**Hand-over after the visit: crop spraying drone**

The customer serves small farms with plots too wet, steep or narrow for a tractor. They want a six-rotor spraying drone that two people bring in a van and fly from the field's edge. We plan on 400 a year. Cost matters: this is a middle-priced working machine, neither a toy nor a flagship.

What it must do:

- Carry 10 litres (10 kg) of spray and hover for about ten minutes with that load.
- Have total thrust of at least 1.6 times its take-off weight, for gusts.
- Put out at least 2 litres a minute, over a swath of at least 3 m from 2 m above the crop.
- Weigh no more than 20 kg with batteries and an empty tank.
- Measure no more than 2.1 m across when ready to fly.
- Fold without tools to fit a van rack bay 800 x 800 mm and 650 mm high, standing on its own feet.

How it gets treated:

- Landings with drift: 250 N sideways midway along one side of the landing gear, and 300 N sideways on the tank's flank.
- People lean on it: 120 N straight down at any rotor, which is about what tips the empty machine.
- Spray mist, fertiliser and dust all day, and a hose-down in the evening. Electronics must survive that.

In the field, batteries are changed between flights without tools. The tank has to come off with ordinary hand tools for cleaning. Crews break arms and propellers, so these must be replaceable one at a time.

Processes and suppliers are open.

The designer's answer:

**What the brief means in numbers**

I size for 27 kg at take-off: 10 kg of spray and up to 17 kg of machine. Hover then takes 27 x 9.81 / 6 = 44 N a rotor. The static cases are 82 N of full thrust up at a rotor, 120 N down at a rotor, 250 N on a skid and 300 N on the tank.

**1. Rotors: 24 inch, direct drive**

- Each 24 inch propeller gives 82 N at full speed, so the six give 6 x 82 / 265 = 1.86 times the weight.
- The rotors stand 620 mm from the centre and from each other. Discs of 610 mm leave 10 mm between tips, and neighbours also run 36 mm apart in height. Over the tips it is 1,850 mm.
- Hover needs 1.2 N m at 4,300 rpm, full thrust up to 2.5 N m at 5,900 rpm. A 180 rpm/V outrunner gives 0.053 N m an ampere, so 2.5 N m takes 47 A in the winding. Shaft power is 2.5 x 618 = 1,545 W, inside its 1,800 W rating. No reducer is needed.
- Two 6900 bearings carry the rotor. The lower, against a shoulder, takes the thrust; the upper floats on a wave washer.
- Each blade pulls with about 2.1 kN (estimate). An 8 mm stainless sleeve, held in hub and top bar, carries it in double shear. The hub's 2.5 mm deep seat, a little nearer the blade than the bar, sees 1,080 / (8 x 2.5) = 54 MPa. The M4 screw only clamps.

**2. A frame that leaves its middle free**

- Six tubes running to the centre need fewer pieces, but they leave the distribution board no room between them, and it must stand on top.
- I join six Y forks with six tubes into two triangles, one above the other. Each fork passes its arm's moment to two tubes, and the board lies inside the upper triangle.
- The tubes are 30 x 1 in 6061-T6, with axes at 461 and 497 mm. Twelve slit clamps and six M5 bolts tie them to three plates. The middle plate fills the 2 mm between the two layers of clamps and is the bay's floor.
- The 120 N push bends an arm tube at its sleeve's mouth: 120 x 307 / 639 mm3 = 58 MPa.

**3. Arms that fold down, so that thrust shuts the joint**

- An arm folded sideways by 90 degrees puts its rotor 444 mm from the centre, or about 966 mm across the pods. That misses the van's bay.
- Folding down, about a level pin 25 mm under the tube's axis, brings the machine to about 660 x 640 mm with the blades turned in. The lowest pods hang about 28 mm above the floor.
- Thrust presses the fold's faces together. The latch carries only downward loads: 120 x 360 / 50.5 = 855 N at the hook. Its catch pin is rated at 6.3 kN.
- The hook's face is an 8 degree wedge, which takes up play. A spring holds it and a thumb releases it.
- Before an arm folds, its drop rod, if it has one, swings in by 90 degrees. On the two side arms the blades are also turned 15 degrees to pass between the legs.

**4. Tank as a drawer, batteries on its back**

- Hanging the tank from the legs would tie it to the parts that are meant to bend in a crash. Four 10 mm plate hangers carry it from the hub instead.
- A channel on each shoulder slides over the hangers' toes from the front. Four side screws lock it. Tank, pump, meter and packs come off together.
- 300 N sideways, shared by four posts, gives 75 x 76 / 202 mm3 = 28 MPa under the knee. The push comes 89 mm below the toes, and that tipping adds about 5 MPa. The full tank's weight adds about 24.
- Flanged screws in 6.6 mm holes take up the moulding's shrinkage.
- Two straps hold the packs, which leave to the front over the filler cap.

**5. Legs that give before the hub does**

- Four 20 x 1 legs lean 17 degrees onto two 18 x 1 skids. Half of 250 N on each leg gives 125 x 379 = 47 N m at the socket's mouth, or 175 MPa. The leg's share of the weight, 66 N at 116 mm, can add 28 MPa.
- A leg yields at about 74 N m. The 5 mm bottom plate is stronger, so a crash should cost a tube.

**6. Spray line**

- A sump strainer, turbine meter and 3.5 l/min diaphragm pump feed four nozzles on drop rods under the side and rear arms.
- A 110-015 tip passes about 0.59 l/min at 3 bar, so four give 2.4 l/min. All fans are set across the line of flight.
- Diaphragm valves stop drips. A loop of hose lets the outlet come down with its strainer.

**7. Power and leads**

- Two 12-cell 8 Ah packs in parallel give 44.4 V and 16 Ah. Hover at 3,750 W draws 84 A: 16 / 84 = 0.19 h, so ten minutes leaves about a tenth.
- In series, one lost pack would drop 27 kg. In parallel the other carries the hover down to a landing, at 84 / 8 = 10.5 C.
- An unfused short could start a fire, so each pack has a 200 A fuse in its case. Two transistors a pack, switched as a diode on the board, keep it from feeding the other. At 0.75 milliohm the pair gives off 42 x 42 x 0.00075 = 1.3 W in hover. The packs can't take current back, so the speed controllers are set not to brake.
- Each arm's feed has a 60 A fuse on the board. It blows before a pack's, so that a short there stops one rotor and not six. A 40 A fuse would sit too close to the 38 A of full thrust.
- The feeds of the pump and the power module still need a 5 A fuse each on the board, which the model lacks. Without them a short in those thin leads can start a fire or stop every rotor.
- Full thrust draws about 38 A an arm and 230 A in all. Keyed anti-spark plugs are the isolator. Both must be drawn before anyone works on the machine, since one pack alone keeps the rotors live.
- The board needs full copper planes and has a keyed socket for each arm.
- Arm leads run inside frame tube, fork and arm. Waves in the arm hold 35 mm of slack; folding takes about 25 mm (estimate).
- Supply pairs are twisted and the battery leads mirrored, to spare the compass in the nose.
- Rubber collars, closed grommets, a foam gasket and sealant shut the bay.

**How each family is made at 400 a year**

- Forks, 2,400 a year: A356 gravity die castings round a sand core, with seats bored afterwards. One seat of each fork runs on to the centre, so that the last tube of a triangle can slide back while its fork goes on.
- Pod halves and latch levers: A380 die castings, drafted. The lower half's finned floor cools the controller.
- Fold sleeves, leg sockets, skid tees and blades: moulded PA6-GF30, with fits bored or reamed.
- Tank: rotomoulded HDPE, which suits one large hollow piece at this volume. Threaded necks are turned and spin-welded on.
- Canopy: thermoformed ASA. Side shells: moulded ASA, three alike.
- Plates and hangers: cut from sheet. Tubes: sawn and drilled. Motor parts: turned.
- Bought: stators, magnet rings, bearings, controllers, pump, nozzles, packs, avionics and connectors.

**Order of assembly and service**

1. Fit landing gear, hangers and inlet panel to the bottom plate.
2. Draw the leads through the frame tubes, then close each triangle, rivet and pinch it.
3. Stack lower triangle, middle plate with board, upper triangle and top plate; put in the hub bolts.
4. Complete the tank, tighten its rails on a gauge, slide it in and plug it in.
5. Slide each arm over its leads and pin it; connect controller and motor, then close the pod.
6. Add rods, hoses, avionics, shells and canopy; fit propellers and packs last.

An arm comes off at one hinge pin once its pod is open and its leads and any spray hose are released. A blade comes off with the propeller's top bar.

**Check against the brief**

- 10 litres: met on an estimate of 11.6 to the brim; measure the first tank.
- Ten minutes' hover: to be tested. The sum gives about 11 minutes to empty, which is a thin margin. With the usual fifth left in the packs it is 9, so they must be larger unless the machine hovers on 3,400 W.
- Thrust 1.6: met, 1.86 at 27 kg.
- 2 l/min: met by calculation, 2.4 at 3 bar; to be measured with the pump.
- Swath 3 m: to be tested. The fans alone span nearly 7 m from 2 m up, but rotor wash will change that.
- 20 kg: met on an estimate of 15.45 kg, with up to 17 kg allowed for; to be weighed.
- 2.1 m across: met, 1.85 m.
- Van bay of 800 x 800 x 650 mm: met without tools and on its own skids, about 660 x 640 x 550 mm while the arms hang still.
- 120 N at a rotor: met by calculation in arm tube (58 MPa, where 6061-T6 yields at 240 or more) and catch pin (0.86 of 6.3 kN); the frame tubes, fork, hinge, latch lever and moulded sleeve are to be proof-tested.
- 250 N on one side of the landing gear: met in the legs when it comes midway, at most 203 of 240 MPa; the moulded sockets and tees are to be tested. If one leg catches it all, 95 N m bends that leg.
- 300 N on the tank: met in the hangers, 28 + 5 + 24 = 57 of 240 MPa; the inserts are to be tested.
- Spray and hose-down: to be tested. The unplugged battery inlets first need covers, which the model lacks.
- Battery change without tools, tank off with hand tools, single arms and blades replaceable: met.
- Cost: not costed; a priced parts list must come before release.

Open points, with the changes and trials that they still need:

- A short on the distribution board itself can still blow both packs' fuses and stop every rotor. Its live copper needs an insulating coat, which isn't in the model yet.
- One pack carries the hover but not full thrust, which would take 230 / 8 = 29 C from it and overload its 200 A fuse; if that blows too, every rotor stops. Thrust must be capped once a pack drops out, which takes voltage sensing at each inlet; both are still to be added. The flight controller is set to land at low voltage, which one pack reaches sooner. That landing must be tried out, also for the compass, since one pack's leads have no mirrored pair to cancel them.
- The machine also starts with one plug forgotten, and nothing on board tells one pack from two. That sensing must also bar arming; until it does, the crew must check both plugs before take-off.
- With one arm's fuse blown and the opposite rotor idling, the other four carry 265 / 4 = 66 N each of their 82 N, and that landing must be tried out.
- Full thrust takes 14.4 C from packs rated at 15 C, so it is for short bursts. Each plug then takes 230 / 2 = 115 A of its 180 A. The packs' heat and voltage at full thrust are still to be measured.
- There is no wired stop button; motors stop on disarming, the radio's kill command or loss of the throttle signal. The buyer has yet to be asked whether that will do. A lost radio link must not stop them in the air: the flight controller is set to land the machine by itself, and that has to be tested.
- Folded arms hang free, with no damper or keeper, and are lowered by hand. They need a keeper for the drive, or they can swing out of the bay.

design.py (build123d, millimetres) builds the pieces and their assembly, and ends with product, the parts list, where each made piece names the folder of its shop programs. Its other words: bodies: what moves as one, the first standing still; joins: how the copies of a body hold; joints: a tree, each at 0 in the pose drawn; stops: copies that meet at the end of a range; springs: their two ends; cables: drawn only; order: each copy with the way it comes from, and how far; show: about six seconds of the product at work; carries: the load of its use; yearly: how many are made in a year; spec: the ratings, loads, sizes and flows of such a product; drives: what moves each axis; tools: tool points with their payload; balances: it walks, flies, swims or balances. Part 1 of 4:

FILE: design.py
"""Six-rotor crop sprayer of 10 litres on a hexagram tube frame, with arms that fold down."""

import functools
import math

from build123d import *


# Frame: two triangles of tube, one above the other. Arms count anticlockwise from the right; the front is -y.
ROTOR_R = 620
FORK_R = 240
LOWER_Z, UPPER_Z = 461, 497
TUBE_D, TUBE_WALL = 30, 1
TUBE_R = TUBE_D / 2
SIDE = FORK_R / 2  # from the centre to a frame tube
FRAME_TUBE_L = 360
TUBE_PORT_D = 16  # the arm's leads enter the frame tube here
NOZZLE_ARMS = (0, 1, 2, 3)
PROP_HEADINGS = (177, 225, 307, 4, 85, 79)  # where the folded blades point

# Tube clamps and plates
CLAMP_R, CLAMP_W, CLAMP_REACH, CLAMP_SLIT = 17, 12, 29, 1.5
CLAMP_BORE, CLAMP_LEAD = 30.1, 0.5
CLAMP_BOLT = 22  # from the tube's axis
CLAMP_AT = (SIDE - CLAMP_BOLT) * math.tan(math.radians(30))
BOLT_R = (SIDE - CLAMP_BOLT) / math.cos(math.radians(30))
PLATE_T, BOTTOM_T = 2, 5  # a leg bends at 74 N m, its ear of the bottom plate only at 130
BOTTOM_Z = LOWER_Z - CLAMP_R - BOTTOM_T
MIDDLE_Z = LOWER_Z + CLAMP_R
TOP_Z = UPPER_Z + CLAMP_R
LEDGE, MIDDLE_FLAT = 150.5, 140  # the middle plate's reach under the upper tubes, and between them
TOP_FLAT, TOP_OPENING = 116, 68
DROP_HOLE_R, DROP_HOLE_D = 84, 16  # the lower arms' leads drop through the middle plate
TRUNK_AT, TRUNK_D = (0, 68), 20  # pump and sensor leads pass both lower plates
ARM_LEADS = [(3.6, -3.2), (3.6, 0.6), (2.2, 3.8)]  # minus, plus and throttle: diameter, and place across a grommet
TRUNK_LEADS = [(2.4, 2.7 * i) for i in range(-2, 3)]
M3_CLEAR, M4_CLEAR, M5_CLEAR, CLINCH_HOLE, M4_SINK = 3.4, 4.5, 5.5, 4.2, 8.96

# Side shell and canopy
SHELL_FLAT, SHELL_CORNER, SHELL_WALL, SHELL_DRAFT = 140.5, 41, 2, 1
SHELL_Z = MIDDLE_Z + PLATE_T
SHELF_H, LIP_H, LIP_FLAT = 35.5, 45, 136.3
CANOPY_BOSS, CANOPY_BOSS_W, CANOPY_INSERT_L = 137.2, 8, 4  # takes a brass insert
SHELL_FOOT, SHELL_FOOT_L = 149.5, 128
SHELL_SCREWS = [(145.5, -28), (145.5, 28)]
NOTCH_R, NOTCH_FLARE = 16.3, 1
TUBE_SEAL_FLAT, TUBE_SEAL_START, TUBE_SEAL_BORE, TUBE_SEAL_SQUEEZE = SHELL_FLAT + 2, 68, 29.3, 0.1  # a rubber collar closes each notch round its tube
GASKET_FLATS, GASKET_T, GASKET_SET = (SHELL_FLAT, CANOPY_BOSS + 0.1), 3, 2.2  # closed-cell foam
CANOPY_Z = SHELL_Z + SHELF_H + GASKET_SET
CANOPY_WALL, CANOPY_SCREW_H, CANOPY_SCREW_R = 1.8, 3.5, 139.45
CANOPY_ROWS = [(0, 139.5, 40), (8, 138.9, 39), (13.5, 130, 33), (24, 86, 14)]  # height, half width across flats, corner radius
CREST_H, CREST_SLOPE, CREST_NOSE, CREST_BACK, CREST_PEAK, CREST_ANGLE = 32.5, 8, -126, 26, -20, 33
CREST_FOOT, CREST_HALF = 19.5, 100

# Fork, fold and latch, from the fork's centre along the arm
SOCKET_R, BEAD_R, SEAT_D = 18, 19, 30.1
BRANCH_L, SEAM, SLEEVE_L, SLEEVE_STOP = 55, 20, 53, 3
BRANCH_ANGLE, BRANCH_CORE = 150, 13.8
BRANCH_STOPS = {1: 27.6, -1: 0}  # the left seat has a shoulder; the right one is bored on to the centre, so that the last tube of a triangle slides back while its fork goes on
FORK_RIVET_X, FORK_RIVET_ANGLE = 36, 40  # clocks the tube and keeps it on the far fork's shoulder
CAST_DRAFT, SEAM_STOCK, FORK_SLIT = 1.5, 1.2, 3
BORE_R = 14  # the leads' way through the fold
PINCH_BACK, PINCH_Z, PINCH_W, PINCH_SLIT = 8, -23, 10, 2
WINDOW_BACK, WINDOW_W, WINDOW_Z = 13, 8, 13
HINGE_Z, LUG_R, LUG_T = -25, 6.5, 4
HINGE_D, BUSH_D, BUSH_L, BUSH_Y = 5, 7, 5, 11  # 50 N sideways at the pod press a bush with 33 MPa
KNUCKLE_W, KNUCKLE_SLOT, KNUCKLE_FLOOR = 34.4, BUSH_L + 0.4, -17.5
HINGE_GRIP = KNUCKLE_W + 0.5
HINGE_PIN_L = HINGE_GRIP + 2.7
FOLD_HANGS = (97, 97, 97, 97, 97.7, 97.7)  # let go, an arm hangs under its hinge
FOLD_ENDS = (110.8, 107.6, 110.5, 108.3, 100.4, 98.9)  # pushed on, it or its folded rod comes to lie on the tank
EAR_R, EAR_Y, PIN_D, PIN_L = 4.5, 4.2, 3, 12
PIVOT_X, PIVOT_Z = 19, 25.5  # from the seam
CATCH_X, CATCH_Z = -7, PIVOT_Z
HOOK_WEDGE, HOOK_DEPTH, HOOK_TAKE_UP = 8, 2.5, 2  # the hook's face is a self-locking wedge; standing 2 higher or lower, it takes up 0.28 either way
SPRING_X, SPRING_Z, SPRING_D, SPRING_WIRE, SPRING_FREE = PIVOT_X + 11, 19, 7, 1, 17  # 27 N shut and 40 N open, or 5 and 7 N at the thumb
RIVET_X = 24  # clocks the tube in its sleeve
LEVER_UNDER, LEVER_T, LEVER_HEAD_W, LEVER_W, LEVER_L, LEVER_NUB = 6.5, 3.5, 16, 12, 63, 45
LEVER_LIFT, LEVER_HUMP, LEVER_HOLE, LEVER_DRAFT, HOOK_L = 10, 2, 3.2, 2, 9
SPRING_L = PIVOT_Z + LEVER_UNDER - SPRING_Z
DRAFT = 0.7
FOLD_R = FORK_R + SEAM

# Motor pod, from the motor's axis at the tube's height
POD_R, POD_WALL, POD_DRAFT, DECK_Z, POD_DEPTH = 39, 2.5, 3, 9, 18
NECK_R, NECK_END, TUBE_END, NECK_GAP = 17.5, -85, -43, 0.4
POD_SCREWS = [(x, y) for x in (-77, -60) for y in (-21, 21)] + [(43.5, 0)]
BOSS_R, MOUNT_BOSS_H, COVER_BOSS_H = 4.2, 6, 6
HEEL_Y = 23.6  # outside their screws the neck's ears bear on each other
MOUNT_FORM, COVER_FORM = (DECK_Z, 1.5, MOUNT_BOSS_H), (POD_DEPTH, 5, COVER_BOSS_H)  # depth, edge radius, height of the bosses
GATE_W, GATE_H = 8, 2.4
PEG_X, PEG_D = -68, 4  # clocks the pod on its tube
ARM_TUBE_L = ROTOR_R + TUBE_END - FOLD_R - SLEEVE_STOP
ESC_SIZE, ESC_X, ESC_SCREW_Y, ESC_BOSS_H = (46, 36, 12), 6, 24, 4
ESC_PORTS, ESC_PORT_Z, ESC_PORT_L = [(5.5, -7.2), (5.5, 7.2), (4, 13)], 7.5, 6  # minus, plus and throttle
PHASE_X, PHASE_D, PHASE_BORE, PHASE_LEAD = 29, 10, 7, 3.2  # the phase leads fill a grommet in the deck
PHASE_PLUG, PHASE_PLUG_X, PHASE_PITCH, PHASE_TONGUE = (21, 9, 8), -5, 6, (18, 6, 5.4)  # MR60
POD_DRAINS, DRAIN_D = [(-27, 0), (17, -24), (17, 24)], 3
ROD_PIVOT_Z, ROD_FOLD, TONGUE_T, TONGUE_L, ROD_EAR_T, ROD_EAR_GAP = -31, 90, 8, 16, 3, 9.4  # the rod swings in against the arm before the arm folds
ROD_STOP, ROD_OUT = 14, 1.4  # the clevis's back stops it so far under the pivot, and so many degrees past plumb

# Motor: a 62 x 15 outrunner
MOTOR_D, MOTOR_PCD, PILOT_D = 72, 36, 27
BEARING_BORE, BEARING_D, BEARING_W = 10, 22, 6  # 6900
BEARING_Z = (9.5, 25.5)
BEARING_TOP = BEARING_Z[1] + BEARING_W
STATOR_D, STATOR_Z, STATOR_H, SLOTS, POLES = 62, 16, 15, 24, 28
RING_Z, RING_BORE, BELL_Z, BELL_TOP, BELL_SEAT = 14, 68, 34.5, 39, 39.5
VENTS, VENT_R, VENT_W = 6, 30.2, 16  # cooling air enters by notches in the base's flange, and water leaves by them
FAN_SLOTS, FAN_R, FAN_W, FAN_TOP = 10, 22, 10, 37.5  # channels under the bell's closed top fling it out over the magnet ring, through 300 mm2
BASE_OUTSIDE = [(13.2, 7), (13.49, 7.3), (13.49, DECK_Z), (34, DECK_Z), (34, 12), (22, 12), (22, 15.5), (15, 15.5), (15, STATOR_Z), (13.48, STATOR_Z), (13.48, 32.5), (13, 33)]
BEARING_SEAT = BEARING_D - 0.01  # M7
FLOATING_SEAT, BEARING_SPRING = BEARING_D + 0.01, (21.6, 17.5, 0.8)  # H7; a wave washer under the upper outer ring lifts the rotor, as thrust does
UPPER_SEAT = [(11.5, 33), (FLOATING_SEAT / 2, 32.5), *[(r, BEARING_Z[1] - BEARING_SPRING[2]) for r in (FLOATING_SEAT / 2, 9.75)]]
LOWER_SEAT = [(11.5, 7), (BEARING_SEAT / 2, 7.5), (BEARING_SEAT / 2, BEARING_Z[0] + BEARING_W), (9.75, BEARING_Z[0] + BEARING_W)]
SHAFT_D, BELL_BORE = 9.996, 9.97  # h5: the inner rings slide on, and the end screw clamps them
BELL_OUTSIDE = [(33.6, 32), (33.98, 32.4), (33.98, BELL_Z), (MOTOR_D / 2, BELL_Z), (MOTOR_D / 2, BELL_TOP - 0.8), (35.2, BELL_TOP), (15, BELL_TOP), (15, BELL_SEAT)]
BELL_INSIDE = [(BELL_BORE / 2, BELL_SEAT), (BELL_BORE / 2, BELL_Z), (32.5, BELL_Z), (32.5, 32)]
SHAFT_END, SHAFT_HEAD_D = BEARING_Z[0] + 0.5, 14  # it ends inside the lower bearing, so that the end washer bears on the ring
SHAFT_OUTSIDE = [(4.6, SHAFT_END), (SHAFT_D / 2, SHAFT_END + 0.4), (SHAFT_D / 2, BELL_SEAT), (6.99, BELL_SEAT), (6.99, BELL_SEAT + 2), (6.5, BELL_SEAT + 2.5)]
SHAFT_THREAD, SHAFT_DRILL = 9, 12
BEARING_SPACER = (13.5, 10.1, BEARING_Z[1] - BEARING_Z[0] - BEARING_W)  # outside, bore, length; the end screw clamps through it, and not through the balls
ROTOR_SPACER = (13.5, 10.1, BELL_Z - BEARING_TOP)

# Propeller, 24 x 9 inch: 44 N at 4,300 rpm in hover, 82 N at 5,900
HUB_T, HUB_R, HUB_END_R, HUB_PCD, BLADE_PIVOT = 8, 16.5, 10, 23, 26
BAR_T, BAR_W, WASHER_T, WASHER_D, ROOT_T, ROOT_R = 3, 14, 0.5, 18, 6, 14
# A blade pulls with 2.1 kN at full speed. Its pivot stands in bored seats of hub and bar, in double shear: 110 MPa of bending, 54 on the hub's seat, none on the screw.
PIVOT_D, PIVOT_SEAT, PIVOT_BORE, PIVOT_FLANGE, PIVOT_THREAD = 8, 2.5, 4.2, (14, 1.5), 4
BAR_HOLE, BAR_EYE = PIVOT_D + 0.01, 5
ROOT_BUSH = (12, PIVOT_D + 0.04, ROOT_T)  # it bears on the eye with 29 MPa; the eye's net section takes 22
ROOT_HOLE = ROOT_BUSH[0] - 0.04
BLADE_SPRING_H = 0.8
PIVOT_L = PIVOT_SEAT + 2 * WASHER_T + ROOT_T + BAR_T + BLADE_SPRING_H
PIVOT_TOP = PIVOT_L + PIVOT_FLANGE[1]
PIVOT_OUTSIDE = [(3.7, 0), (3.995, 0.3), (3.995, PIVOT_L), (PIVOT_FLANGE[0] / 2, PIVOT_L), (PIVOT_FLANGE[0] / 2, PIVOT_TOP)]
BLADE_Z = BELL_SEAT + HUB_T + WASHER_T + ROOT_T / 2
BLADE_TOE_IN = 3.4
BLADE_TURN = 15  # turned so far, the blades of a side arm pass between the legs as it folds
BLADE_ROWS = [  # span, leading edge, trailing edge, pitch angle, lift, edge thickness, crown
    (11, ROOT_R, -ROOT_R, 0, 0, ROOT_T, 0), (17, 13.5, -17, 3, 0.3, 4.6, 1), (23, 12.6, -24, 9, 1, 2.8, 2.4), (30, 12, -34, 14, 1.8, 1.4, 3.2), (38, 12, -39, 16, 2.2, 1, 3.4),
    (50, 12, -39.5, 16, 2.4, 1, 3.4), (70, 12, -37.5, 16, 2.5, 1, 3.3), (100, 12, -34, 15, 2.5, 1, 3), (140, 11.5, -28.5, 12.5, 2.5, 1, 2.6),
    (180, 11, -23, 10, 2.5, 1, 2.1), (215, 10, -18, 8.5, 2.5, 1, 1.7), (250, 9, -13, 7.5, 2.5, 1, 1.2), (279, 8, -8.5, 7, 2.5, 1, 0.8)]
BLADE_RANGE = [-1.5, 190]  # from blade against blade until its root meets a screw head

# Drop rod and nozzle, from the rod's pivot
ROD_D, ROD_TOP, ROD_L, ROOT_D = 12, -57, 128, 18
ROOT_OUTSIDE = [(4.5, ROD_TOP - 14), (4.88, ROD_TOP - 13.6), (4.88, ROD_TOP), (8.5, ROD_TOP), (8.5, -45.5), (ROOT_D / 2, -45), (ROOT_D / 2, 0)]
PORT_Z, PORT_FLAT, PORT_TAP, ROOT_BORE = -51.5, 6.8, 5.6, 4
ELBOW_AXIS, ELBOW_REACH, ELBOW_INSERT = 13, 21, 17
NOZZLE_Z, VALVE_Z, NOZZLE_CAP_Z, TIP_Z = -169, -215, -236, -269
TIP_TURN = 90  # each cap clamps its tip with the fan across the line of flight

# Landing gear
SKID_X, SKID_Z, SKID_D, SKID_L = 270, 16, 18, 510
LEG_Y, LEG_LEAN, LEG_D = 72, 17, 20
LEG_SPAN = (BOTTOM_Z - SKID_Z) / math.cos(math.radians(LEG_LEAN))
LEG_TOP_X = SKID_X - (BOTTOM_Z - SKID_Z) * math.tan(math.radians(LEG_LEAN))
LEG_START, LEG_L, LEG_BOLT_IN = 16, 418, 16
FOAM_D, FOAM_BORE, FOAM_L = 32, SKID_D + 0.05, 160
TEE_D, TEE_L, TEE_PLUG, TEE_BOLT_Y = 25, 40, 30, 12
TEE_CORE = (SKID_D / 2 - 0.7, SKID_D / 2 - 0.2)
LEG_SOCKET_D, LEG_SOCKET_L, LEG_FLANGE_T = 27, 46, 5
LEG_FLANGE, LEG_FLANGE_X, LEG_ROWS = (41, 63), 3, 30  # the rows of screws stand wide, against a skid that catches sideways
SOCKET_BOLT_IN, SOCKET_BOLT_GRIP = 22, 26.1
LEG_SCREWS = [(LEG_FLANGE_X + s * LEG_ROWS / 2, y) for s in (-1, 1) for y in (-25, 25)]

# Tank. Each wall is a point and its outward normal, on the right half.
TANK_WALL, TANK_ROUND = 3, 8
TANK_TOP, TANK_WAIST, TANK_BOTTOM, TANK_HALF = 318, 240, 170, 168
TANK_WALLS = [
    ((0, 0, TANK_TOP), (0, 0, 1)), ((130, 0, TANK_TOP), (58, 0, 31)), ((TANK_HALF, 0, TANK_WAIST), (20, 0, 7)), ((TANK_HALF, 0, TANK_WAIST), (44, 0, -12)),
    ((45, 0, TANK_BOTTOM), (24, 0, -111)), ((0, 0, TANK_BOTTOM), (0, 0, -1)),
    ((66, -254, TANK_WAIST), (62, -58, 51)), ((115, -125, TANK_TOP), (35, -42, 84)), ((0, -125, TANK_TOP), (0, -32, 100)),
    ((66, -254, TANK_WAIST), (62, -58, -5)), ((66, -254, 226), (62, -58, -80)), ((0, -246, TANK_WAIST), (0, -70, -92)), ((0, -246, TANK_WAIST), (0, -10, 4)),
    ((0, 150, TANK_WAIST), (0, 78, 22)), ((0, 150, TANK_WAIST), (0, 70, -35)),  # the rear
    ((TANK_HALF, 105, TANK_WAIST), (60, 60, 30)), ((TANK_HALF, 105, TANK_WAIST), (60, 60, -35))]
NOSE_WALLS = [
    ((0, -125, TANK_TOP - 1), (0, -17, 100)), ((0, -254, 280), (0, -18, 22)), ((0, -256, TANK_WAIST), (0, -20, 1)), ((0, -256, TANK_WAIST), (0, -70, -95)),
    ((72, 0, TANK_WAIST), (30, 0, 1)), ((72, 0, TANK_WAIST), (30, 0, -6)), ((0, -122, 0), (0, 1, 0)), ((0, 0, 190), (0, 0, -1))]
BAY_HALF, BAY_FRONT, BAY_Z = 101, -116, 294
FILLER_Y, COLLAR_R, COLLAR_Z, NECK_TOP, FILLER_THREAD, FILLER_PITCH, FILLER_BORE = -188, 66, 308, 329, 110, 3, 96
SUMP_Y, SUMP_Z, SUMP_THREAD, SUMP_PITCH, SUMP_BORE = -120, 156, 36, 2, 24
FILLER_NECK = (FILLER_THREAD, 102, FILLER_BORE, NECK_TOP - COLLAR_Z)  # thread, spigot, bore, height
SUMP_NECK = (SUMP_THREAD, 30, SUMP_BORE, TANK_BOTTOM - SUMP_Z)
NECK_LEAD = 1.5
BAFFLE_X, BAFFLE_Y, BAFFLE_L, BAFFLE_W, BAFFLE_TOP = 92, -15, 84, 18, 262
GRIP_Y, GRIP_Z = -88, 288  # the finger grips in the tank's sides
DIMPLE_AT, DIMPLE_R = (156, -105, 265), 4
SCOOP_AT, SCOOP_W, SCOOP_L, SCOOP_SLOPE = (89, -174, 298), 21, 80, 14  # a shallow channel on each side of the filler
INSERT_D, INSERT_ROOT, INSERT_L, INSERT_FLANGE = 8, 8.05, 8, 2  # eight of them share the full tank's 160 N, and the rails keep prying off them
TOP_CLEAR, UNDER_CLEAR = 6.6, 5.5  # wide holes under flanged screws take up the tank's shrinkage: in rails and tray, and in pump and meter
# The tank slides in from the front like a drawer: a channel on each shoulder runs over the toes of two hangers
RAIL_X, RAIL_SIZE, RAIL_WALL, RAIL_ENDS = 129, 15, 2, (-88, 66)  # its back lies outward
RAIL_Z, RAIL_INSERT_X, RAIL_INSERT_Y, RAIL_ACCESS = TANK_TOP + INSERT_FLANGE, 120, (-80, -40, 0, 40), 10
HANGER_Y, HANGER_BOLT, HANGER_PIN = CLAMP_AT, SIDE - CLAMP_BOLT, 85  # a hub bolt and a second screw hold each hanger's head
HANGER_T, HANGER_POST, HANGER_HEAD, HANGER_KNEE = 10, (101, 112), (79, 14), 34  # the full tank bends a post with 24 MPa for each g
HANGER_TAPS = [(5, HANGER_BOLT, 10), (4, HANGER_PIN, 9)]  # thread, place and depth
TOE_H, TOE_END, TOE_TOP, TOE_TAP = 8, RAIL_X - RAIL_WALL, RAIL_Z + RAIL_SIZE - RAIL_WALL, 10
TOE_Z = TOE_TOP - TOE_H / 2
TAP_DRILLS, TAP_RUN_OUT = {4: 3.3, 5: 4.2}, 2.5
TRAY_SCREWS = [(x, y) for x in (-70, 70) for y in (-75, 65)]
PUMP_Y, METER_Y, SENSOR_AT, LINE_Z = 61, -46, (-36, -76), 136
PUMP_SCREWS = [(x, PUMP_Y + y) for x in (-32, 32) for y in (-8, 28)]
METER_TURN, METER_FOOT = 40, 24  # its foot stands askew, so that the screws are clear of the inlet
METER_SCREWS = [(r * math.cos(math.radians(METER_TURN)), METER_Y - r * math.sin(math.radians(METER_TURN))) for r in (METER_FOOT, -METER_FOOT)]
UNDER_SCREWS = PUMP_SCREWS + METER_SCREWS + [SENSOR_AT]
CLIP_SCREW, CLIP_D, CLIP_T, CLIP_REACH, BRACKET_T = PUMP_SCREWS[1], 14, 1.2, 15.5, 2.5  # a P-clip holds the socket of the tank's leads
TANK_PLUG_L, TANK_PLUG_NOSE = 26, (10, 8)
CAP_D, CAP_H, CAP_WALL, CAP_FLUTES, VENT_D, SEAL_T, SEAL_STEP = 120, 22, 2.5, 12, 6, 2, 0.6
SEAL_SET = 0.85 * SEAL_T
CAP_Z = NECK_TOP + SEAL_SET + CAP_WALL  # the cap's top
OUTLET_FLOOR = SUMP_Z - SEAL_SET
OUTLET_OUTSIDE = [(9, -36), (10, -35), (10, -31), (15, -28), (15, -5), (16.7, -5), (16.7, 0)]
OUTLET_INSIDE = [(13.5, 0), (13.5, -2), (4.5, -2), (4.5, -26), (5, -26), (5, -36)]
NUT_OUTSIDE = [(22, -8.5), (22, 12), (21.5, 12.5)]
NUT_INSIDE = [(SUMP_THREAD / 2, 12.5), (SUMP_THREAD / 2, -5), (15.2, -5), (15.2, -8.5)]
OUTLET_FLAT, PORT_FLAT_L, SUCTION_D, SUCTION_BORE, SUCTION_L, SUCTION_START = 12.6, 17, 12, 8.4, 33, 17.2
LOOP_X, HOSE_CLIP_W = 45, 6  # a loop of hose lets the outlet come down with its strainer

# Batteries
PACK_SIZE, PACK_GAP, PACK_Y = (92, 190, 56), 6, -5
TRAY_T, TRAY_LIP, TRAY_BEND, PAD_T = 1.5, 16, 2, 5
TRAY_Z = BAY_Z + INSERT_FLANGE
PACK_Z = TRAY_Z + TRAY_T + PAD_T
TRAY_HALF = PACK_SIZE[0] + PACK_GAP / 2
PAD_SIZE, PAD_CORNER, PAD_HOLE = (2 * TRAY_HALF - 4, PACK_SIZE[1] - 12), 4, 12
LIP_PAD, LIP_PAD_CORNER, LIP_PAD_SET = (130, 10), 2, 3.5  # foam on the lips holds the packs fore and aft
STRAP_Y, STRAP_W, STRAP_T = (10, -40), 20, 1.2

# Electrics
BOARD_FLAT, BOARD_T, BOARD_LIFT, DECK_LIFT = 52, 2, 8, 20
BOARD_Z = SHELL_Z + BOARD_LIFT
BOARD_HOLES = [(x, y) for x in (-43, 43) for y in (-25, 25)]
XT60_R, XT60_PITCH, XT30_PITCH = 44, 7.2, 5
AUX_AT = [(0, 42), (0, -42)]  # to the pump and to the power module
FUSE_IN = 10  # each arm's fuse lies so far inboard of its socket
DIODE_AT, DIODE_DRIVER_AT = [(s * x, -8) for s in (-1, 1) for x in (7, 19)], [(-13, 3), (13, 3)]  # two transistors and their driver keep each pack from feeding the other
LEAD_D, LEAD_XS, LEAD_Y, LEAD_DRILL, LEAD_HOLE_D = 8.5, (-29, -10, 10, 29), 12, 6, 12  # the four battery leads of 16 mm2 rise to the board
INLET_X, INLET_Z, INLET_BODY, INLET_SCREW, LEAD_PITCH = 33, 410, (36, 17), 23, 17  # the battery inlets face aft in the open, over the packs
PANEL_Y, PANEL_T, PANEL_W, PANEL_FRONT, PANEL_LOW, PANEL_BEND = 134, 3, 126, 90, 396, 3
PANEL_SCREWS = [(x, 101) for x in (-40, 40)]
PANEL_TOP_HOLES = [(M4_CLEAR, *place) for place in PANEL_SCREWS] + [(16, 0, BOLT_R)]  # the large one clears a hub nut and its spanner
AVIONICS_Z = BOARD_Z + BOARD_T + DECK_LIFT
CONTROLLER_SIZE, FOAM_T = (70, 44, 16), 3
MODULE_R = 92
# The compass lies in the nose, between two arms' feeds and far from the battery leads. Their field there grows with the current, and the controller offsets it by the throttle.
MODULES = {"Power module": (0, (30, 52, 13)), "Expansion unit": (60, (30, 50, 13)), "Receiver": (180, (24, 44, 13)), "USB module": (120, (24, 24, 13)), "Satellite unit": (270, (32, 46, 13))}
TEE_X, TEE_Y, TEE_Z = 62, -20, BOTTOM_Z - 7.5

UP = (Align.CENTER, Align.CENTER, Align.MIN)
DOWN = (Align.CENTER, Align.CENTER, Align.MAX)
CUT = Mode.SUBTRACT


def tan(degrees):
    return math.tan(math.radians(degrees))


def polar(r, degrees):
    return r * math.cos(math.radians(degrees)), r * math.sin(math.radians(degrees))


def swung(point, degrees):
    return tuple(Vector(point).rotate(Axis.Z, degrees))[:2]


def ring_of(r, count, first=0):
    return [polar(r, first + 360 * k / count) for k in range(count)]


def at(point, axis=(0, 0, 1)):
    """A place whose z runs along the axis."""
    return Plane(origin=point, z_dir=axis).location


def bar(d, start, end, mode=Mode.ADD):
    """A round bar, or with CUT a hole, between two points."""
    way = Vector(end) - Vector(start)
    with Locations(at(start, way)):
        Cylinder(d / 2, way.length, align=UP, mode=mode)


def outline(points, plane=Plane.XY, radius=0):
    with BuildSketch(mode=Mode.PRIVATE) as sketch:
        with BuildLine():
            Polyline(*points, close=True)
        make_face()
        if radius:
            fillet(sketch.vertices(), radius)
    return plane * sketch.sketch


def turned(profile, axis=Axis.Z, mode=Mode.ADD):
    """A profile of (radius, z), or about X of (x, radius), turned all round."""
    revolve(outline(profile, Plane.XZ), axis, mode=mode)


def hexagon(flat, corner, z=0):
    """The hub's outline, with a corner forward."""
    return outline(ring_of(flat / math.cos(math.radians(30)), 6, 30), Plane.XY.offset(z), corner)


def block(size, radius, place=(0, 0, 0), mode=Mode.ADD):
    """A box with rounded upright edges that stands on the place."""
    with BuildSketch(Plane(origin=place), mode=Mode.PRIVATE) as sketch:
        RectangleRounded(size[0], size[1], radius)
    extrude(sketch.sketch, size[2], mode=mode)


def eye(centre, radius, root_a, root_b):
    """A lug's side outline: a round eye, with straight flanks to two root points."""
    c, touch = Vector(centre), []
    for root, other in ((Vector(root_a), Vector(root_b)), (Vector(root_b), Vector(root_a))):
        swing = math.degrees(math.acos(radius / (root - c).length))
        ways = [(root - c).normalized().rotate(Axis.Z, s * swing) for s in (1, -1)]
        touch.append(c + min(ways, key=lambda w: w.dot(other - root)) * radius)
    crown = c + (c - (Vector(root_a) + Vector(root_b)) / 2).normalized() * radius
    with BuildSketch(mode=Mode.PRIVATE) as sketch:
        with BuildLine():
            Polyline(touch[0], root_a, root_b, touch[1])
            ThreePointArc(touch[1], crown, touch[0])
        make_face()
    return Plane.XZ * sketch.sketch


def lug(side, y, thick, z, draft=DRAFT, mode=Mode.ADD):
    """A moulded lug of that side outline, centred on y and so thick at height z; it thins away from z = 0."""
    with BuildPart(mode=Mode.PRIVATE) as part:
        extrude(side, 40, both=True)
        far = math.copysign(25, z)
        extrude(outline([(y + s * (thick / 2 - k * 25 * tan(draft)), z + k * far) for s, k in ((-1, -1), (1, -1), (1, 1), (-1, 1))], Plane.YZ), 200, both=True, mode=Mode.INTERSECT)
    add(part.part, mode=mode)


def faceted(walls, inset=0.0, radius=0.0):
    """The solid that lies so far inside all these walls and their mirror images, with edges of that radius."""
    with BuildPart(mode=Mode.PRIVATE) as part:
        Box(900, 900, 900)
        for point, normal in walls:
            for s in (1, -1) if normal[0] else (1,):
                way = Vector(s * normal[0], *normal[1:]).normalized()
                split(bisect_by=Plane(origin=Vector(s * point[0], *point[1:]) - way * (inset + radius), z_dir=way), keep=Keep.BOTTOM)
        if radius:
            offset(amount=radius)
    return part.part


def make_tube(d, wall, length, holes=()):
    """A tube along z from 0; holes: (diameter, start, end)."""
    with BuildPart() as tube:
        Cylinder(d / 2, length, align=UP)
        Cylinder(d / 2 - wall, length, align=UP, mode=CUT)
        for hole in holes:
            bar(*hole, CUT)
    return tube.part


def make_ring(outside, bore, length):
    return make_tube(outside, (outside - bore) / 2, length)


# ---------------------------------------------------------------- Frame

TUBE_RIVET_Z = FORK_RIVET_X + FRAME_TUBE_L / 2 - SIDE * tan(60)
FRAME_TUBE_HOLES = [(d, (*polar(20, angle), z), (0, 0, z)) for d, angle, z in ((TUBE_PORT_D, 180, FRAME_TUBE_L / 2), (3.3, FORK_RIVET_ANGLE - 90, TUBE_RIVET_Z))]
ARM_TUBE_HOLES = [(d, (20, 0, z), (0, 0, z)) for d, z in ((3.3, RIVET_X - SLEEVE_STOP), (PEG_D + 0.2, ARM_TUBE_L - TUBE_END + PEG_X))]
LEG_HOLES = [(M3_CLEAR, (0, -15, LEG_BOLT_IN), (0, 15, LEG_BOLT_IN)), (M4_CLEAR, (-15, 0, LEG_L - SOCKET_BOLT_IN), (15, 0, LEG_L - SOCKET_BOLT_IN))]
SKID_HOLES = [(M3_CLEAR, (-15, 0, z), (15, 0, z)) for z in (SKID_L / 2 - LEG_Y + TEE_BOLT_Y, SKID_L / 2 + LEG_Y - TEE_BOLT_Y)]


def make_frame_tube():
    return make_tube(TUBE_D, TUBE_WALL, FRAME_TUBE_L, FRAME_TUBE_HOLES)


def make_arm_tube():
    return make_tube(TUBE_D, TUBE_WALL, ARM_TUBE_L, ARM_TUBE_HOLES)


def clamp_section(slit=True):
    with BuildSketch() as section:
        Circle(CLAMP_R)
        Rectangle(CLAMP_REACH, 2 * CLAMP_R, align=(Align.MAX, Align.CENTER))
        Circle(CLAMP_BORE / 2, mode=CUT)
        if slit:
            Rectangle(CLAMP_REACH, CLAMP_SLIT, align=(Align.MAX, Align.CENTER), mode=CUT)
        fillet(section.vertices().filter_by(lambda v: v.X < 1 - CLAMP_REACH and abs(v.Y) > 5), 1.5)
    return section.sketch


def make_tube_clamp():
    """The hub bolt crosses the slit, and draws the ring shut on the tube."""
    with BuildPart() as clamp:
        extrude(clamp_section(), CLAMP_W / 2, both=True)
        for s in (-1, 1):
            with Locations(at((0, 0, s * CLAMP_W / 2), (0, 0, s))):
                Cone(CLAMP_BORE / 2, CLAMP_BORE / 2 + CLAMP_LEAD, CLAMP_LEAD, align=DOWN, mode=CUT)
        bar(M5_CLEAR, (-CLAMP_BOLT, -CLAMP_R, 0), (-CLAMP_BOLT, CLAMP_R, 0), CUT)
    return clamp.part


HUB_BOLTS = ring_of(BOLT_R, 6, 30)
LEG_SCREWS_AT = [(sx * (LEG_TOP_X + x), sy * LEG_Y + y) for sx in (1, -1) for sy in (-1, 1) for x, y in LEG_SCREWS]
SHELL_SCREWS_AT = [swung(p, a) for a in (0, 120, 240) for p in SHELL_SCREWS]
TEE_SCREWS = [(x, TEE_Y - 10) for x in (0, TEE_X, -TEE_X)]
HANGER_PINS = [(x, y) for x in (-HANGER_PIN, HANGER_PIN) for y in (-HANGER_Y, HANGER_Y)]
LEAD_HOLES = [(x, LEAD_Y) for x in LEAD_XS]


def make_bottom_plate():
    ear = LEG_TOP_X + LEG_SCREWS[-1][0] + 7
    half = [(18, 126), (70, 104), (ear, 104), (ear, 40), (112, 28), (112, -28), (ear, -40), (ear, -104), (112, -104), (76, -86), (16, -126)]
    with BuildPart() as plate:
        with BuildSketch():
            add(outline(half + [(-x, y) for x, y in reversed(half)], radius=6))
            for opening in ([(-70, -42), (70, -42), (62, -66), (0, -98), (-62, -66)], [(-94, -14), (94, -14), (94, 22), (68, 46), (-68, 46), (-94, 22)], *([(s * 20, 60), (s * 68, 60), (s * 68, 84), (s * 20, 84)][::s] for s in (1, -1))):
                add(outline(opening, radius=8), mode=CUT)
            for d, places in ((M5_CLEAR, HUB_BOLTS), (M4_CLEAR, LEG_SCREWS_AT + HANGER_PINS + PANEL_SCREWS), (M3_CLEAR, TEE_SCREWS), (TRUNK_D, [TRUNK_AT])):
                with Locations(*places):
                    Circle(d / 2, mode=CUT)
        extrude(amount=BOTTOM_T)
        with Locations(*[(x, y, BOTTOM_T) for x, y in LEG_SCREWS_AT]):  # the frame tubes pass close over these heads
            Cone(M4_CLEAR / 2, M4_SINK / 2, (M4_SINK - M4_CLEAR) / 2, align=DOWN, mode=CUT)
    return plate.part


def make_middle_plate():
    """The floor of the electronics bay; its ledges carry the side shell."""
    with BuildPart() as plate:
        with BuildSketch():
            add(hexagon(MIDDLE_FLAT, SHELL_CORNER))
            with PolarLocations(LEDGE - 15, 3):
                RectangleRounded(30, 152, 6)
            for d, places in ((M5_CLEAR, HUB_BOLTS), (M3_CLEAR, BOARD_HOLES), (CLINCH_HOLE, SHELL_SCREWS_AT), (DROP_HOLE_D, ring_of(DROP_HOLE_R, 3, 60)), (TRUNK_D, [TRUNK_AT]), (LEAD_HOLE_D, LEAD_HOLES)):
                with Locations(*places):
                    Circle(d / 2, mode=CUT)
        extrude(amount=PLATE_T)
    return plate.part


def make_top_plate():
    with BuildPart() as plate:
        with BuildSketch():
            add(hexagon(TOP_FLAT, 24))
            add(hexagon(TOP_OPENING, 16), mode=CUT)
            with Locations(*HUB_BOLTS):
                Circle(M5_CLEAR / 2, mode=CUT)
        extrude(amount=PLATE_T)
    return plate.part


def make_avionics_deck():
    with BuildPart() as deck:
        with BuildSketch():
            RectangleRounded(98, 62, 6)
            with Locations(*BOARD_HOLES):
                Circle(M3_CLEAR / 2, mode=CUT)
        extrude(amount=PLATE_T)
    return deck.part


def shell_step(flat, z0, z1):
    """A drafted slice of the hub's outline, so wide at z0."""
    loft([hexagon(f, f - SHELL_FLAT + SHELL_CORNER, z) for f, z in ((flat, z0), (flat - (z1 - z0) * tan(SHELL_DRAFT), z1))], ruled=True)


def shell_outside():
    """A third of the hub as one solid, before it is hollowed."""
    with BuildPart() as solid:
        shell_step(SHELL_FLAT, 0, SHELF_H)
        shell_step(LIP_FLAT, SHELF_H, LIP_H)
        block((16, SHELL_FOOT_L, SHELL_WALL), 4, (SHELL_FOOT - 8, 0, 0))
        extrude(outline([(0.1, 0), (160.1, -160 * tan(60)), (160.1, 160 * tan(60))]), LIP_H, taper=0.6, mode=Mode.INTERSECT)
    return solid.part


def notch(r, foot):
    return eye((SIDE, UPPER_Z - SHELL_Z), r, (SIDE - r - NOTCH_FLARE, foot), (SIDE + r + NOTCH_FLARE, foot))


def make_side_shell(drilled=True):
    """A third of the hub's wall. It drops over the seals of one upper tube, and its lip carries the canopy. Its foot and ends are bedded in silicone sealant"""
    with BuildPart() as room:
        shell_step(SHELL_FLAT - SHELL_WALL, 0, SHELF_H - SHELL_WALL)
        shell_step(LIP_FLAT - SHELL_WALL, SHELF_H - SHELL_WALL, LIP_H)
    with BuildPart() as shell:
        add(shell_outside())
        add(room.part, mode=CUT)
        extrude(notch(NOTCH_R, -1), 200, both=True, mode=CUT)
        with BuildSketch(Plane.XY.offset(LIP_H)):
            with Locations((CANOPY_BOSS - CANOPY_INSERT_L - 0.1, 0)):
                Rectangle(2, CANOPY_BOSS_W, align=(Align.MIN, Align.CENTER))
        extrude(amount=SHELF_H + 1.5 - LIP_H, taper=1)  # takes the canopy screw's insert
        with BuildSketch(Plane.XY.offset(SHELF_H)):
            with Locations((CANOPY_BOSS + 0.1, 0)):
                Rectangle(2, CANOPY_BOSS_W, align=(Align.MAX, Align.CENTER))
        extrude(amount=LIP_H - SHELF_H - 0.7, taper=1)  # the canopy bears on this pad
        with Locations(*SHELL_SCREWS):
            Cylinder(M3_CLEAR / 2, SHELL_WALL, align=UP, mode=CUT)
        if drilled:
            screw_z = CANOPY_Z + CANOPY_SCREW_H - SHELL_Z
            bar(4, (SIDE, 0, screw_z), (LEDGE, 0, screw_z), CUT)
    return shell.part


def make_tube_seal_left():
    with BuildPart() as seal:
        extrude(Pos(0, TUBE_SEAL_START) * notch(NOTCH_R + TUBE_SEAL_SQUEEZE, -TUBE_SEAL_SQUEEZE), 60, dir=(0, 1, 0))
        extrude(hexagon(TUBE_SEAL_FLAT, TUBE_SEAL_FLAT - SHELL_FLAT + SHELL_CORNER), LIP_H, both=True, mode=Mode.INTERSECT)
        bar(TUBE_SEAL_BORE, *[(SIDE, y, UPPER_Z - SHELL_Z) for y in (0, SHELL_FLAT)], CUT)
    return seal.part


def make_tube_seal_right():
    return mirror(make_tube_seal_left(), about=Plane.XZ)


def make_canopy_gasket():
    with BuildPart() as gasket:
        for flat, mode in zip(GASKET_FLATS, (Mode.ADD, CUT)):
            extrude(hexagon(flat, flat - SHELL_FLAT + SHELL_CORNER), GASKET_T, mode=mode)
    return gasket.part


def canopy_body(wall=0.0):
    """Band, shoulder, roof and the V-shaped crest; with a wall, the room inside."""
    (z0, f0, r0), *rows = CANOPY_ROWS
    rows = [(z0 - wall, f0 - wall, r0 - wall)] + [(z - wall * dz, f - wall * df, r - wall * df) for (z, f, r), dz, df in zip(rows, (0.45, 0.92, 1), (0.96, 0.46, 0.12))]
    edge, fall = polar(1, -CREST_ANGLE), tan(CREST_SLOPE)
    crest = [((0, 0, CREST_H), (0, 0, 1)), ((0, CREST_PEAK, CREST_H), (edge[0] * fall, edge[1] * fall, 1)), ((0, CREST_NOSE, CREST_FOOT), (*edge, 0.8)), ((0, CREST_NOSE + 3, CREST_FOOT), (0, -1, 1)),
             ((0, CREST_BACK, CREST_H), (0, 1, 1.5)), ((0, CREST_BACK + 12, CREST_FOOT + 4), (0, 1, 0.8)), ((CREST_HALF, 0, CREST_FOOT), (1, 0, 0.8)), ((0, 0, CREST_FOOT - 3 - 2 * wall), (0, 0, -1))]
    with BuildPart() as body:
        loft([hexagon(f, r, z) for z, f, r in rows], ruled=True)
        add(faceted(crest, wall))
    return body.part


CANOPY_HOLES = [(M3_CLEAR, (*outer, CANOPY_SCREW_H), (*inner, CANOPY_SCREW_H)) for outer, inner in zip(ring_of(SHELL_FLAT, 3), ring_of(SHELL_FLAT - 7, 3))]


def make_canopy():
    with BuildPart() as canopy:
        add(canopy_body())
        add(canopy_body(CANOPY_WALL), mode=CUT)
        for hole in CANOPY_HOLES:
            bar(*hole, CUT)
    return canopy.part


# ---------------------------------------------------------------- Fork, fold and latch


def collar(start, mouth, slit=PINCH_SLIT, draft=DRAFT):
    """A tube socket along x, with a bead at its mouth and a pinch lug underneath."""
    with BuildPart() as socket:
        turned([(start, 0), (start, SOCKET_R), (mouth - 7, SOCKET_R), (mouth - 5, BEAD_R), (mouth - 1, BEAD_R), (mouth, SOCKET_R), (mouth, 0)], Axis.X)
        x = mouth - PINCH_BACK
        lug(eye((x, PINCH_Z), 5, (x - 7, -12), (x + 6, -12)), 0, PINCH_W, PINCH_Z, draft)
        lug(outline([(mouth - 21, -10), (mouth + 1, -10), (mouth + 1, -30), (mouth - 22, -30)], Plane.XZ), 0, slit, PINCH_Z, -draft, CUT)
    return socket.part


def window(mouth, flare=0.0):
    """The side outline of the slot across a socket's top, through which the tube shows."""
    x, half = mouth - WINDOW_BACK, WINDOW_W / 2
    return outline([(x - half, WINDOW_Z), (x + half, WINDOW_Z), (x + half + flare, 20), (x - half - flare, 20)], Plane.XZ)


def seat(start, mouth, finished):
    """The tube's seat: bored to size, or as its tapered core leaves it."""
    r0, r1 = (SEAT_D / 2, SEAT_D / 2) if finished else (TUBE_R - 0.2 - (mouth - start) * tan(DRAFT), TUBE_R - 0.2)
    with BuildPart() as room:
        turned([(start, 0), (start, r0), (mouth, r1), (mouth, 0)] if not finished else [(start, 0), (start, r0), (mouth - 0.6, r1), (mouth, r1 + 0.6), (mouth, 0)], Axis.X)
    return room.part


FORK_RIVET = Rot(0, 0, -BRANCH_ANGLE) * Pos(FORK_RIVET_X, 0, 0) * Rot(180 + FORK_RIVET_ANGLE, 0, 0) * Pos(0, 0, SOCKET_R)
FORK_HOLES = [(d, (x, -y, z), (x, y + 2, z)) for d, x, y, z in ((HINGE_D, SEAM, SOCKET_R + 1, HINGE_Z), (PIN_D, SEAM + CATCH_X, 7, CATCH_Z))]
FORK_HOLES += [(M3_CLEAR, *[Vector(BRANCH_L - PINCH_BACK, s * y, PINCH_Z).rotate(Axis.Z, s * BRANCH_ANGLE) for y in (-6, 7)]) for s in BRANCH_STOPS]
FORK_HOLES.append((3.3, FORK_RIVET.position, (FORK_RIVET * Pos(0, 0, -8)).position))


def fork_core():
    """The room that the sand core leaves in both branches and the stem."""
    with BuildPart() as room:
        Sphere(BRANCH_CORE + 0.3, rotation=(0, 90, 0))
        for s in BRANCH_STOPS:
            bar(2 * BRANCH_CORE, (0, 0, 0), (*polar(BRANCH_L, s * BRANCH_ANGLE), 0))
        bar(2 * BORE_R, (0, 0, 0), (SEAM + SEAM_STOCK, 0, 0))
    return room.part


def make_fork(finished=True):
    """The Y that joins two frame tubes. Its knuckle is slotted for the sleeve's lugs, and reamed through in one pass."""
    with BuildPart() as fork:
        Sphere(SOCKET_R + 0.4, rotation=(0, 90, 0))
        for s in BRANCH_STOPS:
            add(collar(0, BRANCH_L, FORK_SLIT, CAST_DRAFT), rotation=(0, 0, s * BRANCH_ANGLE))
        bar(2 * SOCKET_R, (0, 0, 0), (SEAM if finished else SEAM + SEAM_STOCK, 0, 0))
        with BuildSketch(Plane.XZ, mode=Mode.PRIVATE) as knuckle:
            Polygon((SEAM - 15, -1), (SEAM - 6, HINGE_Z - 2.2), (SEAM, HINGE_Z), (SEAM, -1), align=None)
            with Locations((SEAM, HINGE_Z)):
                Circle(LUG_R - 0.1)
        lug(knuckle.sketch, 0, KNUCKLE_W, HINGE_Z, CAST_DRAFT)
        for y in (-EAR_Y, EAR_Y):
            lug(eye((SEAM + CATCH_X, CATCH_Z), EAR_R, (2, 12), (SEAM - 0.5, 12)), y, LUG_T - 0.4, CATCH_Z, CAST_DRAFT)
        add(fork_core(), mode=CUT)
        if finished:
            for s, stop in BRANCH_STOPS.items():
                add(seat(stop, BRANCH_L, True), rotation=(0, 0, s * BRANCH_ANGLE), mode=CUT)
                extrude(Rot(0, 0, s * BRANCH_ANGLE) * window(BRANCH_L), TUBE_R, both=True, mode=CUT)
                with Locations((SEAM - 3, s * BUSH_Y, KNUCKLE_FLOOR)):
                    Box(22, KNUCKLE_SLOT, 20, align=DOWN, mode=CUT)
            for hole in FORK_HOLES:
                bar(*hole, CUT)
    return fork.part


def make_fold_sleeve(finished=True):
    """The arm's half of the fold. The latch draws its end face on the fork's, and thrust presses it there."""
    with BuildPart() as sleeve:
        add(collar(0, SLEEVE_L))
        extrude(window(SLEEVE_L, 0.5), 20, both=True, mode=CUT)
        with BuildSketch(Plane.XZ, mode=Mode.PRIVATE) as hinge:
            Polygon((0, -9), (0, HINGE_Z - LUG_R), (3.5, HINGE_Z - LUG_R), (18, -14), (18.5, -9), align=None)
            with Locations((0, HINGE_Z)):
                Circle(LUG_R - 0.01)
        for y in (-BUSH_Y, BUSH_Y):
            lug(hinge.sketch, y, BUSH_L, HINGE_Z)
        for y in (-EAR_Y, EAR_Y):
            lug(eye((PIVOT_X, PIVOT_Z), EAR_R, (PIVOT_X - 12, 12), (PIVOT_X + 6, 12)), y, LUG_T, PIVOT_Z)
        with Locations((SPRING_X, 0, 0)):
            with Locations((0, 0, 16)):
                Cone(SPRING_D / 2 + 0.9, SPRING_D / 2 + 0.7, SPRING_Z - 16, align=UP)
            with Locations((0, 0, SPRING_Z)):
                Cone(2.4, 2.1, 2.5, align=UP)  # the spring's spigot
        add(seat(SLEEVE_STOP, SLEEVE_L, finished), mode=CUT)
        bar(2 * BORE_R, (0, 0, 0), (SLEEVE_STOP, 0, 0), CUT)
        if finished:
            bar(BUSH_D - 0.05, (0, -SOCKET_R, HINGE_Z), (0, SOCKET_R, HINGE_Z), CUT)
            bar(PIN_D, (PIVOT_X, -10, PIVOT_Z), (PIVOT_X, 10, PIVOT_Z), CUT)
            bar(M3_CLEAR, (SLEEVE_L - PINCH_BACK, -8, PINCH_Z), (SLEEVE_L - PINCH_BACK, 8, PINCH_Z), CUT)
            bar(3.3, (RIVET_X, 0, -20), (RIVET_X, 0, 0), CUT)
    return sleeve.part


def make_latch_lever(finished=True):
    """The hook's ramp rides over the fork's pin as the arm comes up; the spring then wedges the hook behind the pin until the fold has no play. A thumb on the handle lets go."""
    pin_x, top, throat = CATCH_X - PIVOT_X, LEVER_UNDER + LEVER_T, PIN_D / 2 + HOOK_TAKE_UP
    face = pin_x - PIN_D / 2 / polar(1, HOOK_WEDGE)[0]
    tip = face - HOOK_DEPTH * tan(HOOK_WEDGE)
    heel = SOCKET_R - PIVOT_Z - 10 * HOOK_TAKE_UP / pin_x  # rests on the sleeve while the arm is folded
    with BuildPart() as lever:
        with BuildSketch(Plane.XZ):
            Polygon((face - HOOK_L, LEVER_UNDER + 1), (face - HOOK_L, 5), (tip - 2, -HOOK_DEPTH), (tip, -HOOK_DEPTH), (face + throat * tan(HOOK_WEDGE), throat), (pin_x + 3, throat), (pin_x + 7, 0), (-11, -1),
                    (-10, heel), (-6, heel), (-3, -3), (4.5, 0), (5.5, LEVER_UNDER + 1), align=None)
            Circle(EAR_R)
            Polygon((16, LEVER_UNDER + 1), (20, LEVER_UNDER - 2.5), (LEVER_NUB + 4, LEVER_UNDER - 1), (LEVER_NUB + 6, LEVER_UNDER + 1), align=None)
            with Locations((LEVER_NUB, 2.3)):
                SlotOverall(10.1, 4, rotation=90)  # stops on the arm tube
            if finished:
                Circle(LEVER_HOLE / 2, mode=CUT)
        extrude(amount=LUG_T / 2 - 0.15, both=True)
        head = [(face - HOOK_L - 0.5, LEVER_UNDER), (16, LEVER_UNDER), (16, top), (-4, top + LEVER_HUMP), (face - 2, top + LEVER_HUMP), (face - HOOK_L - 0.5, top)]
        extrude(outline(head, Plane.XZ, 1.2), LEVER_HEAD_W / 2, both=True, taper=LEVER_DRAFT)
        handle = [(12, LEVER_UNDER + 0.2), (LEVER_L - 12, LEVER_UNDER + 0.2), (LEVER_L - 5, 1.6), (LEVER_L, 1.6), (LEVER_L, 4.4), (LEVER_L - 4, 4.4), (LEVER_L - 11, top - 0.3), (12, top - 0.3)]
        extrude(outline(handle, Plane.XZ), LEVER_W / 2, both=True, taper=LEVER_DRAFT)
        with Locations((SPRING_X - PIVOT_X, 0, LEVER_UNDER + 1)):
            Cone(2, 2.4, 3.5, align=DOWN)  # the spring's spigot
    return lever.part


HINGE_PIN = [(4, -1.5), (4, 0), (2.48, 0), (2.48, HINGE_GRIP), (2, HINGE_GRIP), (2, HINGE_GRIP + 0.8), (2.48, HINGE_GRIP + 0.8), (2.48, HINGE_PIN_L - 0.5), (2, HINGE_PIN_L)]  # groove for DIN 6799 4


def make_hinge_pin():
    with BuildPart() as pin:
        turned([(0, HINGE_PIN[0][1]), *HINGE_PIN, (0, HINGE_PIN_L)])
    return pin.part


def make_latch_spring():
    return make_tube(SPRING_D, SPRING_WIRE, SPRING_L)


# ---------------------------------------------------------------- Landing gear

LEG_WAY = Vector(-math.sin(math.radians(LEG_LEAN)), 0, math.cos(math.radians(LEG_LEAN)))  # up a right leg
LEG_SEAT = LEG_SPAN - LEG_START - LEG_L  # the leg's end lies so far down its socket


def make_leg():
    return make_tube(LEG_D, TUBE_WALL, LEG_L, LEG_HOLES)


def make_skid():
    return make_tube(SKID_D, TUBE_WALL, SKID_L, SKID_HOLES)


def make_foam_sleeve():
    return make_ring(FOAM_D, FOAM_BORE, FOAM_L)

def make_leg_socket(finished=True):
    """Built along the leg, which enters from -z; the flange leans to lie under the bottom plate."""
    lean = Plane(origin=(0, 0, 0), x_dir=(LEG_WAY.Z, 0, LEG_WAY.X), z_dir=(-LEG_WAY.X, 0, LEG_WAY.Z))
    with BuildPart() as socket:
        with BuildSketch(Plane.XY.offset(12)):
            with Locations((LEG_FLANGE_X - 1, 0)):
                RectangleRounded(*LEG_FLANGE, 5)
        extrude(amount=-28, taper=1)
        split(bisect_by=lean.offset(-LEG_FLANGE_T), keep=Keep.TOP)
        with Locations((0, 0, 6)):
            Cone(LEG_SOCKET_D / 2 - 0.7, LEG_SOCKET_D / 2, LEG_SOCKET_L + 6, align=DOWN)
        with BuildPart(mode=Mode.PRIVATE) as gusset:
            extrude(outline([(-28, 3), (28, 3), (27, -6), (12, -30), (-12, -30), (-27, -6)], Plane.YZ), 5, both=True)
            extrude(outline([(-2, 3), (2, 3), (1.4, -31), (-1.4, -31)], Plane.XZ), 30, both=True, mode=Mode.INTERSECT)
        add(gusset.part)
        split(bisect_by=lean, keep=Keep.BOTTOM)
        with Locations((0, 0, -LEG_SEAT)):
            if finished:
                Cylinder(LEG_D / 2 + 0.025, LEG_SOCKET_L, align=DOWN, mode=CUT)
            else:
                Cone(LEG_D / 2 - 0.1, LEG_D / 2 - 0.7, LEG_SOCKET_L, align=DOWN, mode=CUT)
        Cone(9, 8.7, 2 * LEG_SEAT + 4, mode=CUT)
        if finished:
            z = -LEG_SEAT - SOCKET_BOLT_IN
            bar(M4_CLEAR, (-20, 0, z), (20, 0, z), CUT)
            for x, y in LEG_SCREWS:
                bar(M4_CLEAR, lean.from_local_coords((x, y, 1)), lean.from_local_coords((x, y, -LEG_FLANGE_T - 1)), CUT)
    return socket.part


def make_skid_tee(finished=True):
    """The skid runs through along y; the plug stands up inside the leg."""
    with BuildPart() as tee:
        bar(TEE_D, (0, -TEE_L / 2, 0), (0, TEE_L / 2, 0))
        turned([(0, 0), (LEG_D / 2, 0), (LEG_D / 2, LEG_START), (8.8, LEG_START), (8.8, LEG_START + TEE_PLUG - 1), (8, LEG_START + TEE_PLUG), (0, LEG_START + TEE_PLUG)])
        Cone(5.9, 6.5, LEG_START + TEE_PLUG, align=UP, mode=CUT)
        if finished:
            bar(SKID_D + 0.05, (0, -TEE_L, 0), (0, TEE_L, 0), CUT)
            bar(M3_CLEAR, (0, -15, LEG_START + LEG_BOLT_IN), (0, 15, LEG_START + LEG_BOLT_IN), CUT)
            for y in (-TEE_BOLT_Y, TEE_BOLT_Y):
                bar(M3_CLEAR, *[Vector(x, y, 0).rotate(Axis.Y, LEG_LEAN) for x in (-15, 15)], CUT)
        else:
            Cone(*TEE_CORE, TEE_L, rotation=(-90, 0, 0), mode=CUT)
    return tee.part


# ---------------------------------------------------------------- Motor pod

MOTOR_SCREWS = ring_of(MOTOR_PCD / 2, 4, 45)
HUB_SCREWS = ring_of(HUB_PCD / 2, 4, 45)
ESC_SCREWS = [(ESC_X, -ESC_SCREW_Y), (ESC_X, ESC_SCREW_Y)]


def pod_half(depth, edge, boss_h, hollow=True):
    """Drum, half neck and screw bosses, open toward -z. The neck's faces stand back between the ears' heels, so that the screws squeeze the tube."""
    with BuildPart() as drum:
        Cone(POD_R, POD_R - depth * tan(POD_DRAFT), depth, align=UP)
        fillet(drum.edges().group_by(Axis.Z)[-1], edge)
    with BuildPart() as room:
        Cone(POD_R - POD_WALL, POD_R - POD_WALL - (depth - POD_WALL) * tan(POD_DRAFT), depth - POD_WALL, align=UP)
        fillet(room.edges().group_by(Axis.Z)[-1], max(edge - POD_WALL, 1))
    with BuildPart() as half:
        turned([(NECK_END, 0), (NECK_END + 0.6, NECK_R), (TUBE_END + 1.5, NECK_R), (TUBE_END + 4, NECK_R - 2.5), (TUBE_END + 12, 0)], Axis.X)
        split(bisect_by=Plane.XY)
        add(drum.part)
        for x, y in POD_SCREWS:
            with BuildSketch(Plane.XY):
                with Locations((x, y - math.copysign(4, y)) if y else (x - 4, 0)):
                    SlotCenterToCenter(8, 2 * BOSS_R, rotation=90 if y else 0)
            extrude(amount=boss_h, taper=POD_DRAFT)
        with Locations((0, POD_R - 1, 0)):
            Box(GATE_W, 2, GATE_H, align=UP)  # the gate is trimmed off this land
        if not hollow:
            return half.part
        add(room.part, mode=CUT)
        turned([(NECK_END - 1, 0), (NECK_END - 1, TUBE_R), (TUBE_END, TUBE_R), (TUBE_END + 0.8, 0)], Axis.X, CUT)
        way = min(depth - POD_WALL, 11) - 0.5
        extrude(outline([(-11, -1), (11, -1), (9, way), (-9, way)], Plane.YZ.offset(TUBE_END - 1)), 14, dir=(1, 0, 0), mode=CUT)  # the leads' way
        with Locations((NECK_END - 1, 0, 0)):
            Box(TUBE_END - NECK_END + 3, 2 * HEEL_Y, NECK_GAP, align=(Align.MIN, Align.CENTER, Align.MIN), mode=CUT)
    return half.part


def make_motor_mount(finished=True):
    with BuildPart() as mount:
        add(pod_half(*MOUNT_FORM))
        with Locations((PHASE_X, 0, DECK_Z)):
            Cone(PHASE_D / 2 + 0.2, PHASE_D / 2, POD_WALL, align=DOWN, mode=CUT)
        with Locations((0, 0, DECK_Z)):
            if finished:
                Cylinder(PILOT_D / 2 + 0.02, POD_WALL, align=DOWN, mode=CUT)
            else:
                Cone(PILOT_D / 2 - 0.15, PILOT_D / 2 - 0.35, POD_WALL, align=DOWN, mode=CUT)
        if finished:
            for x, y in MOTOR_SCREWS:
                bar(M3_CLEAR, (x, y, 0), (x, y, DECK_Z), CUT)
            for x, y in POD_SCREWS:
                bar(3, (x, y, 0), (x, y, MOUNT_BOSS_H), CUT)
    return mount.part
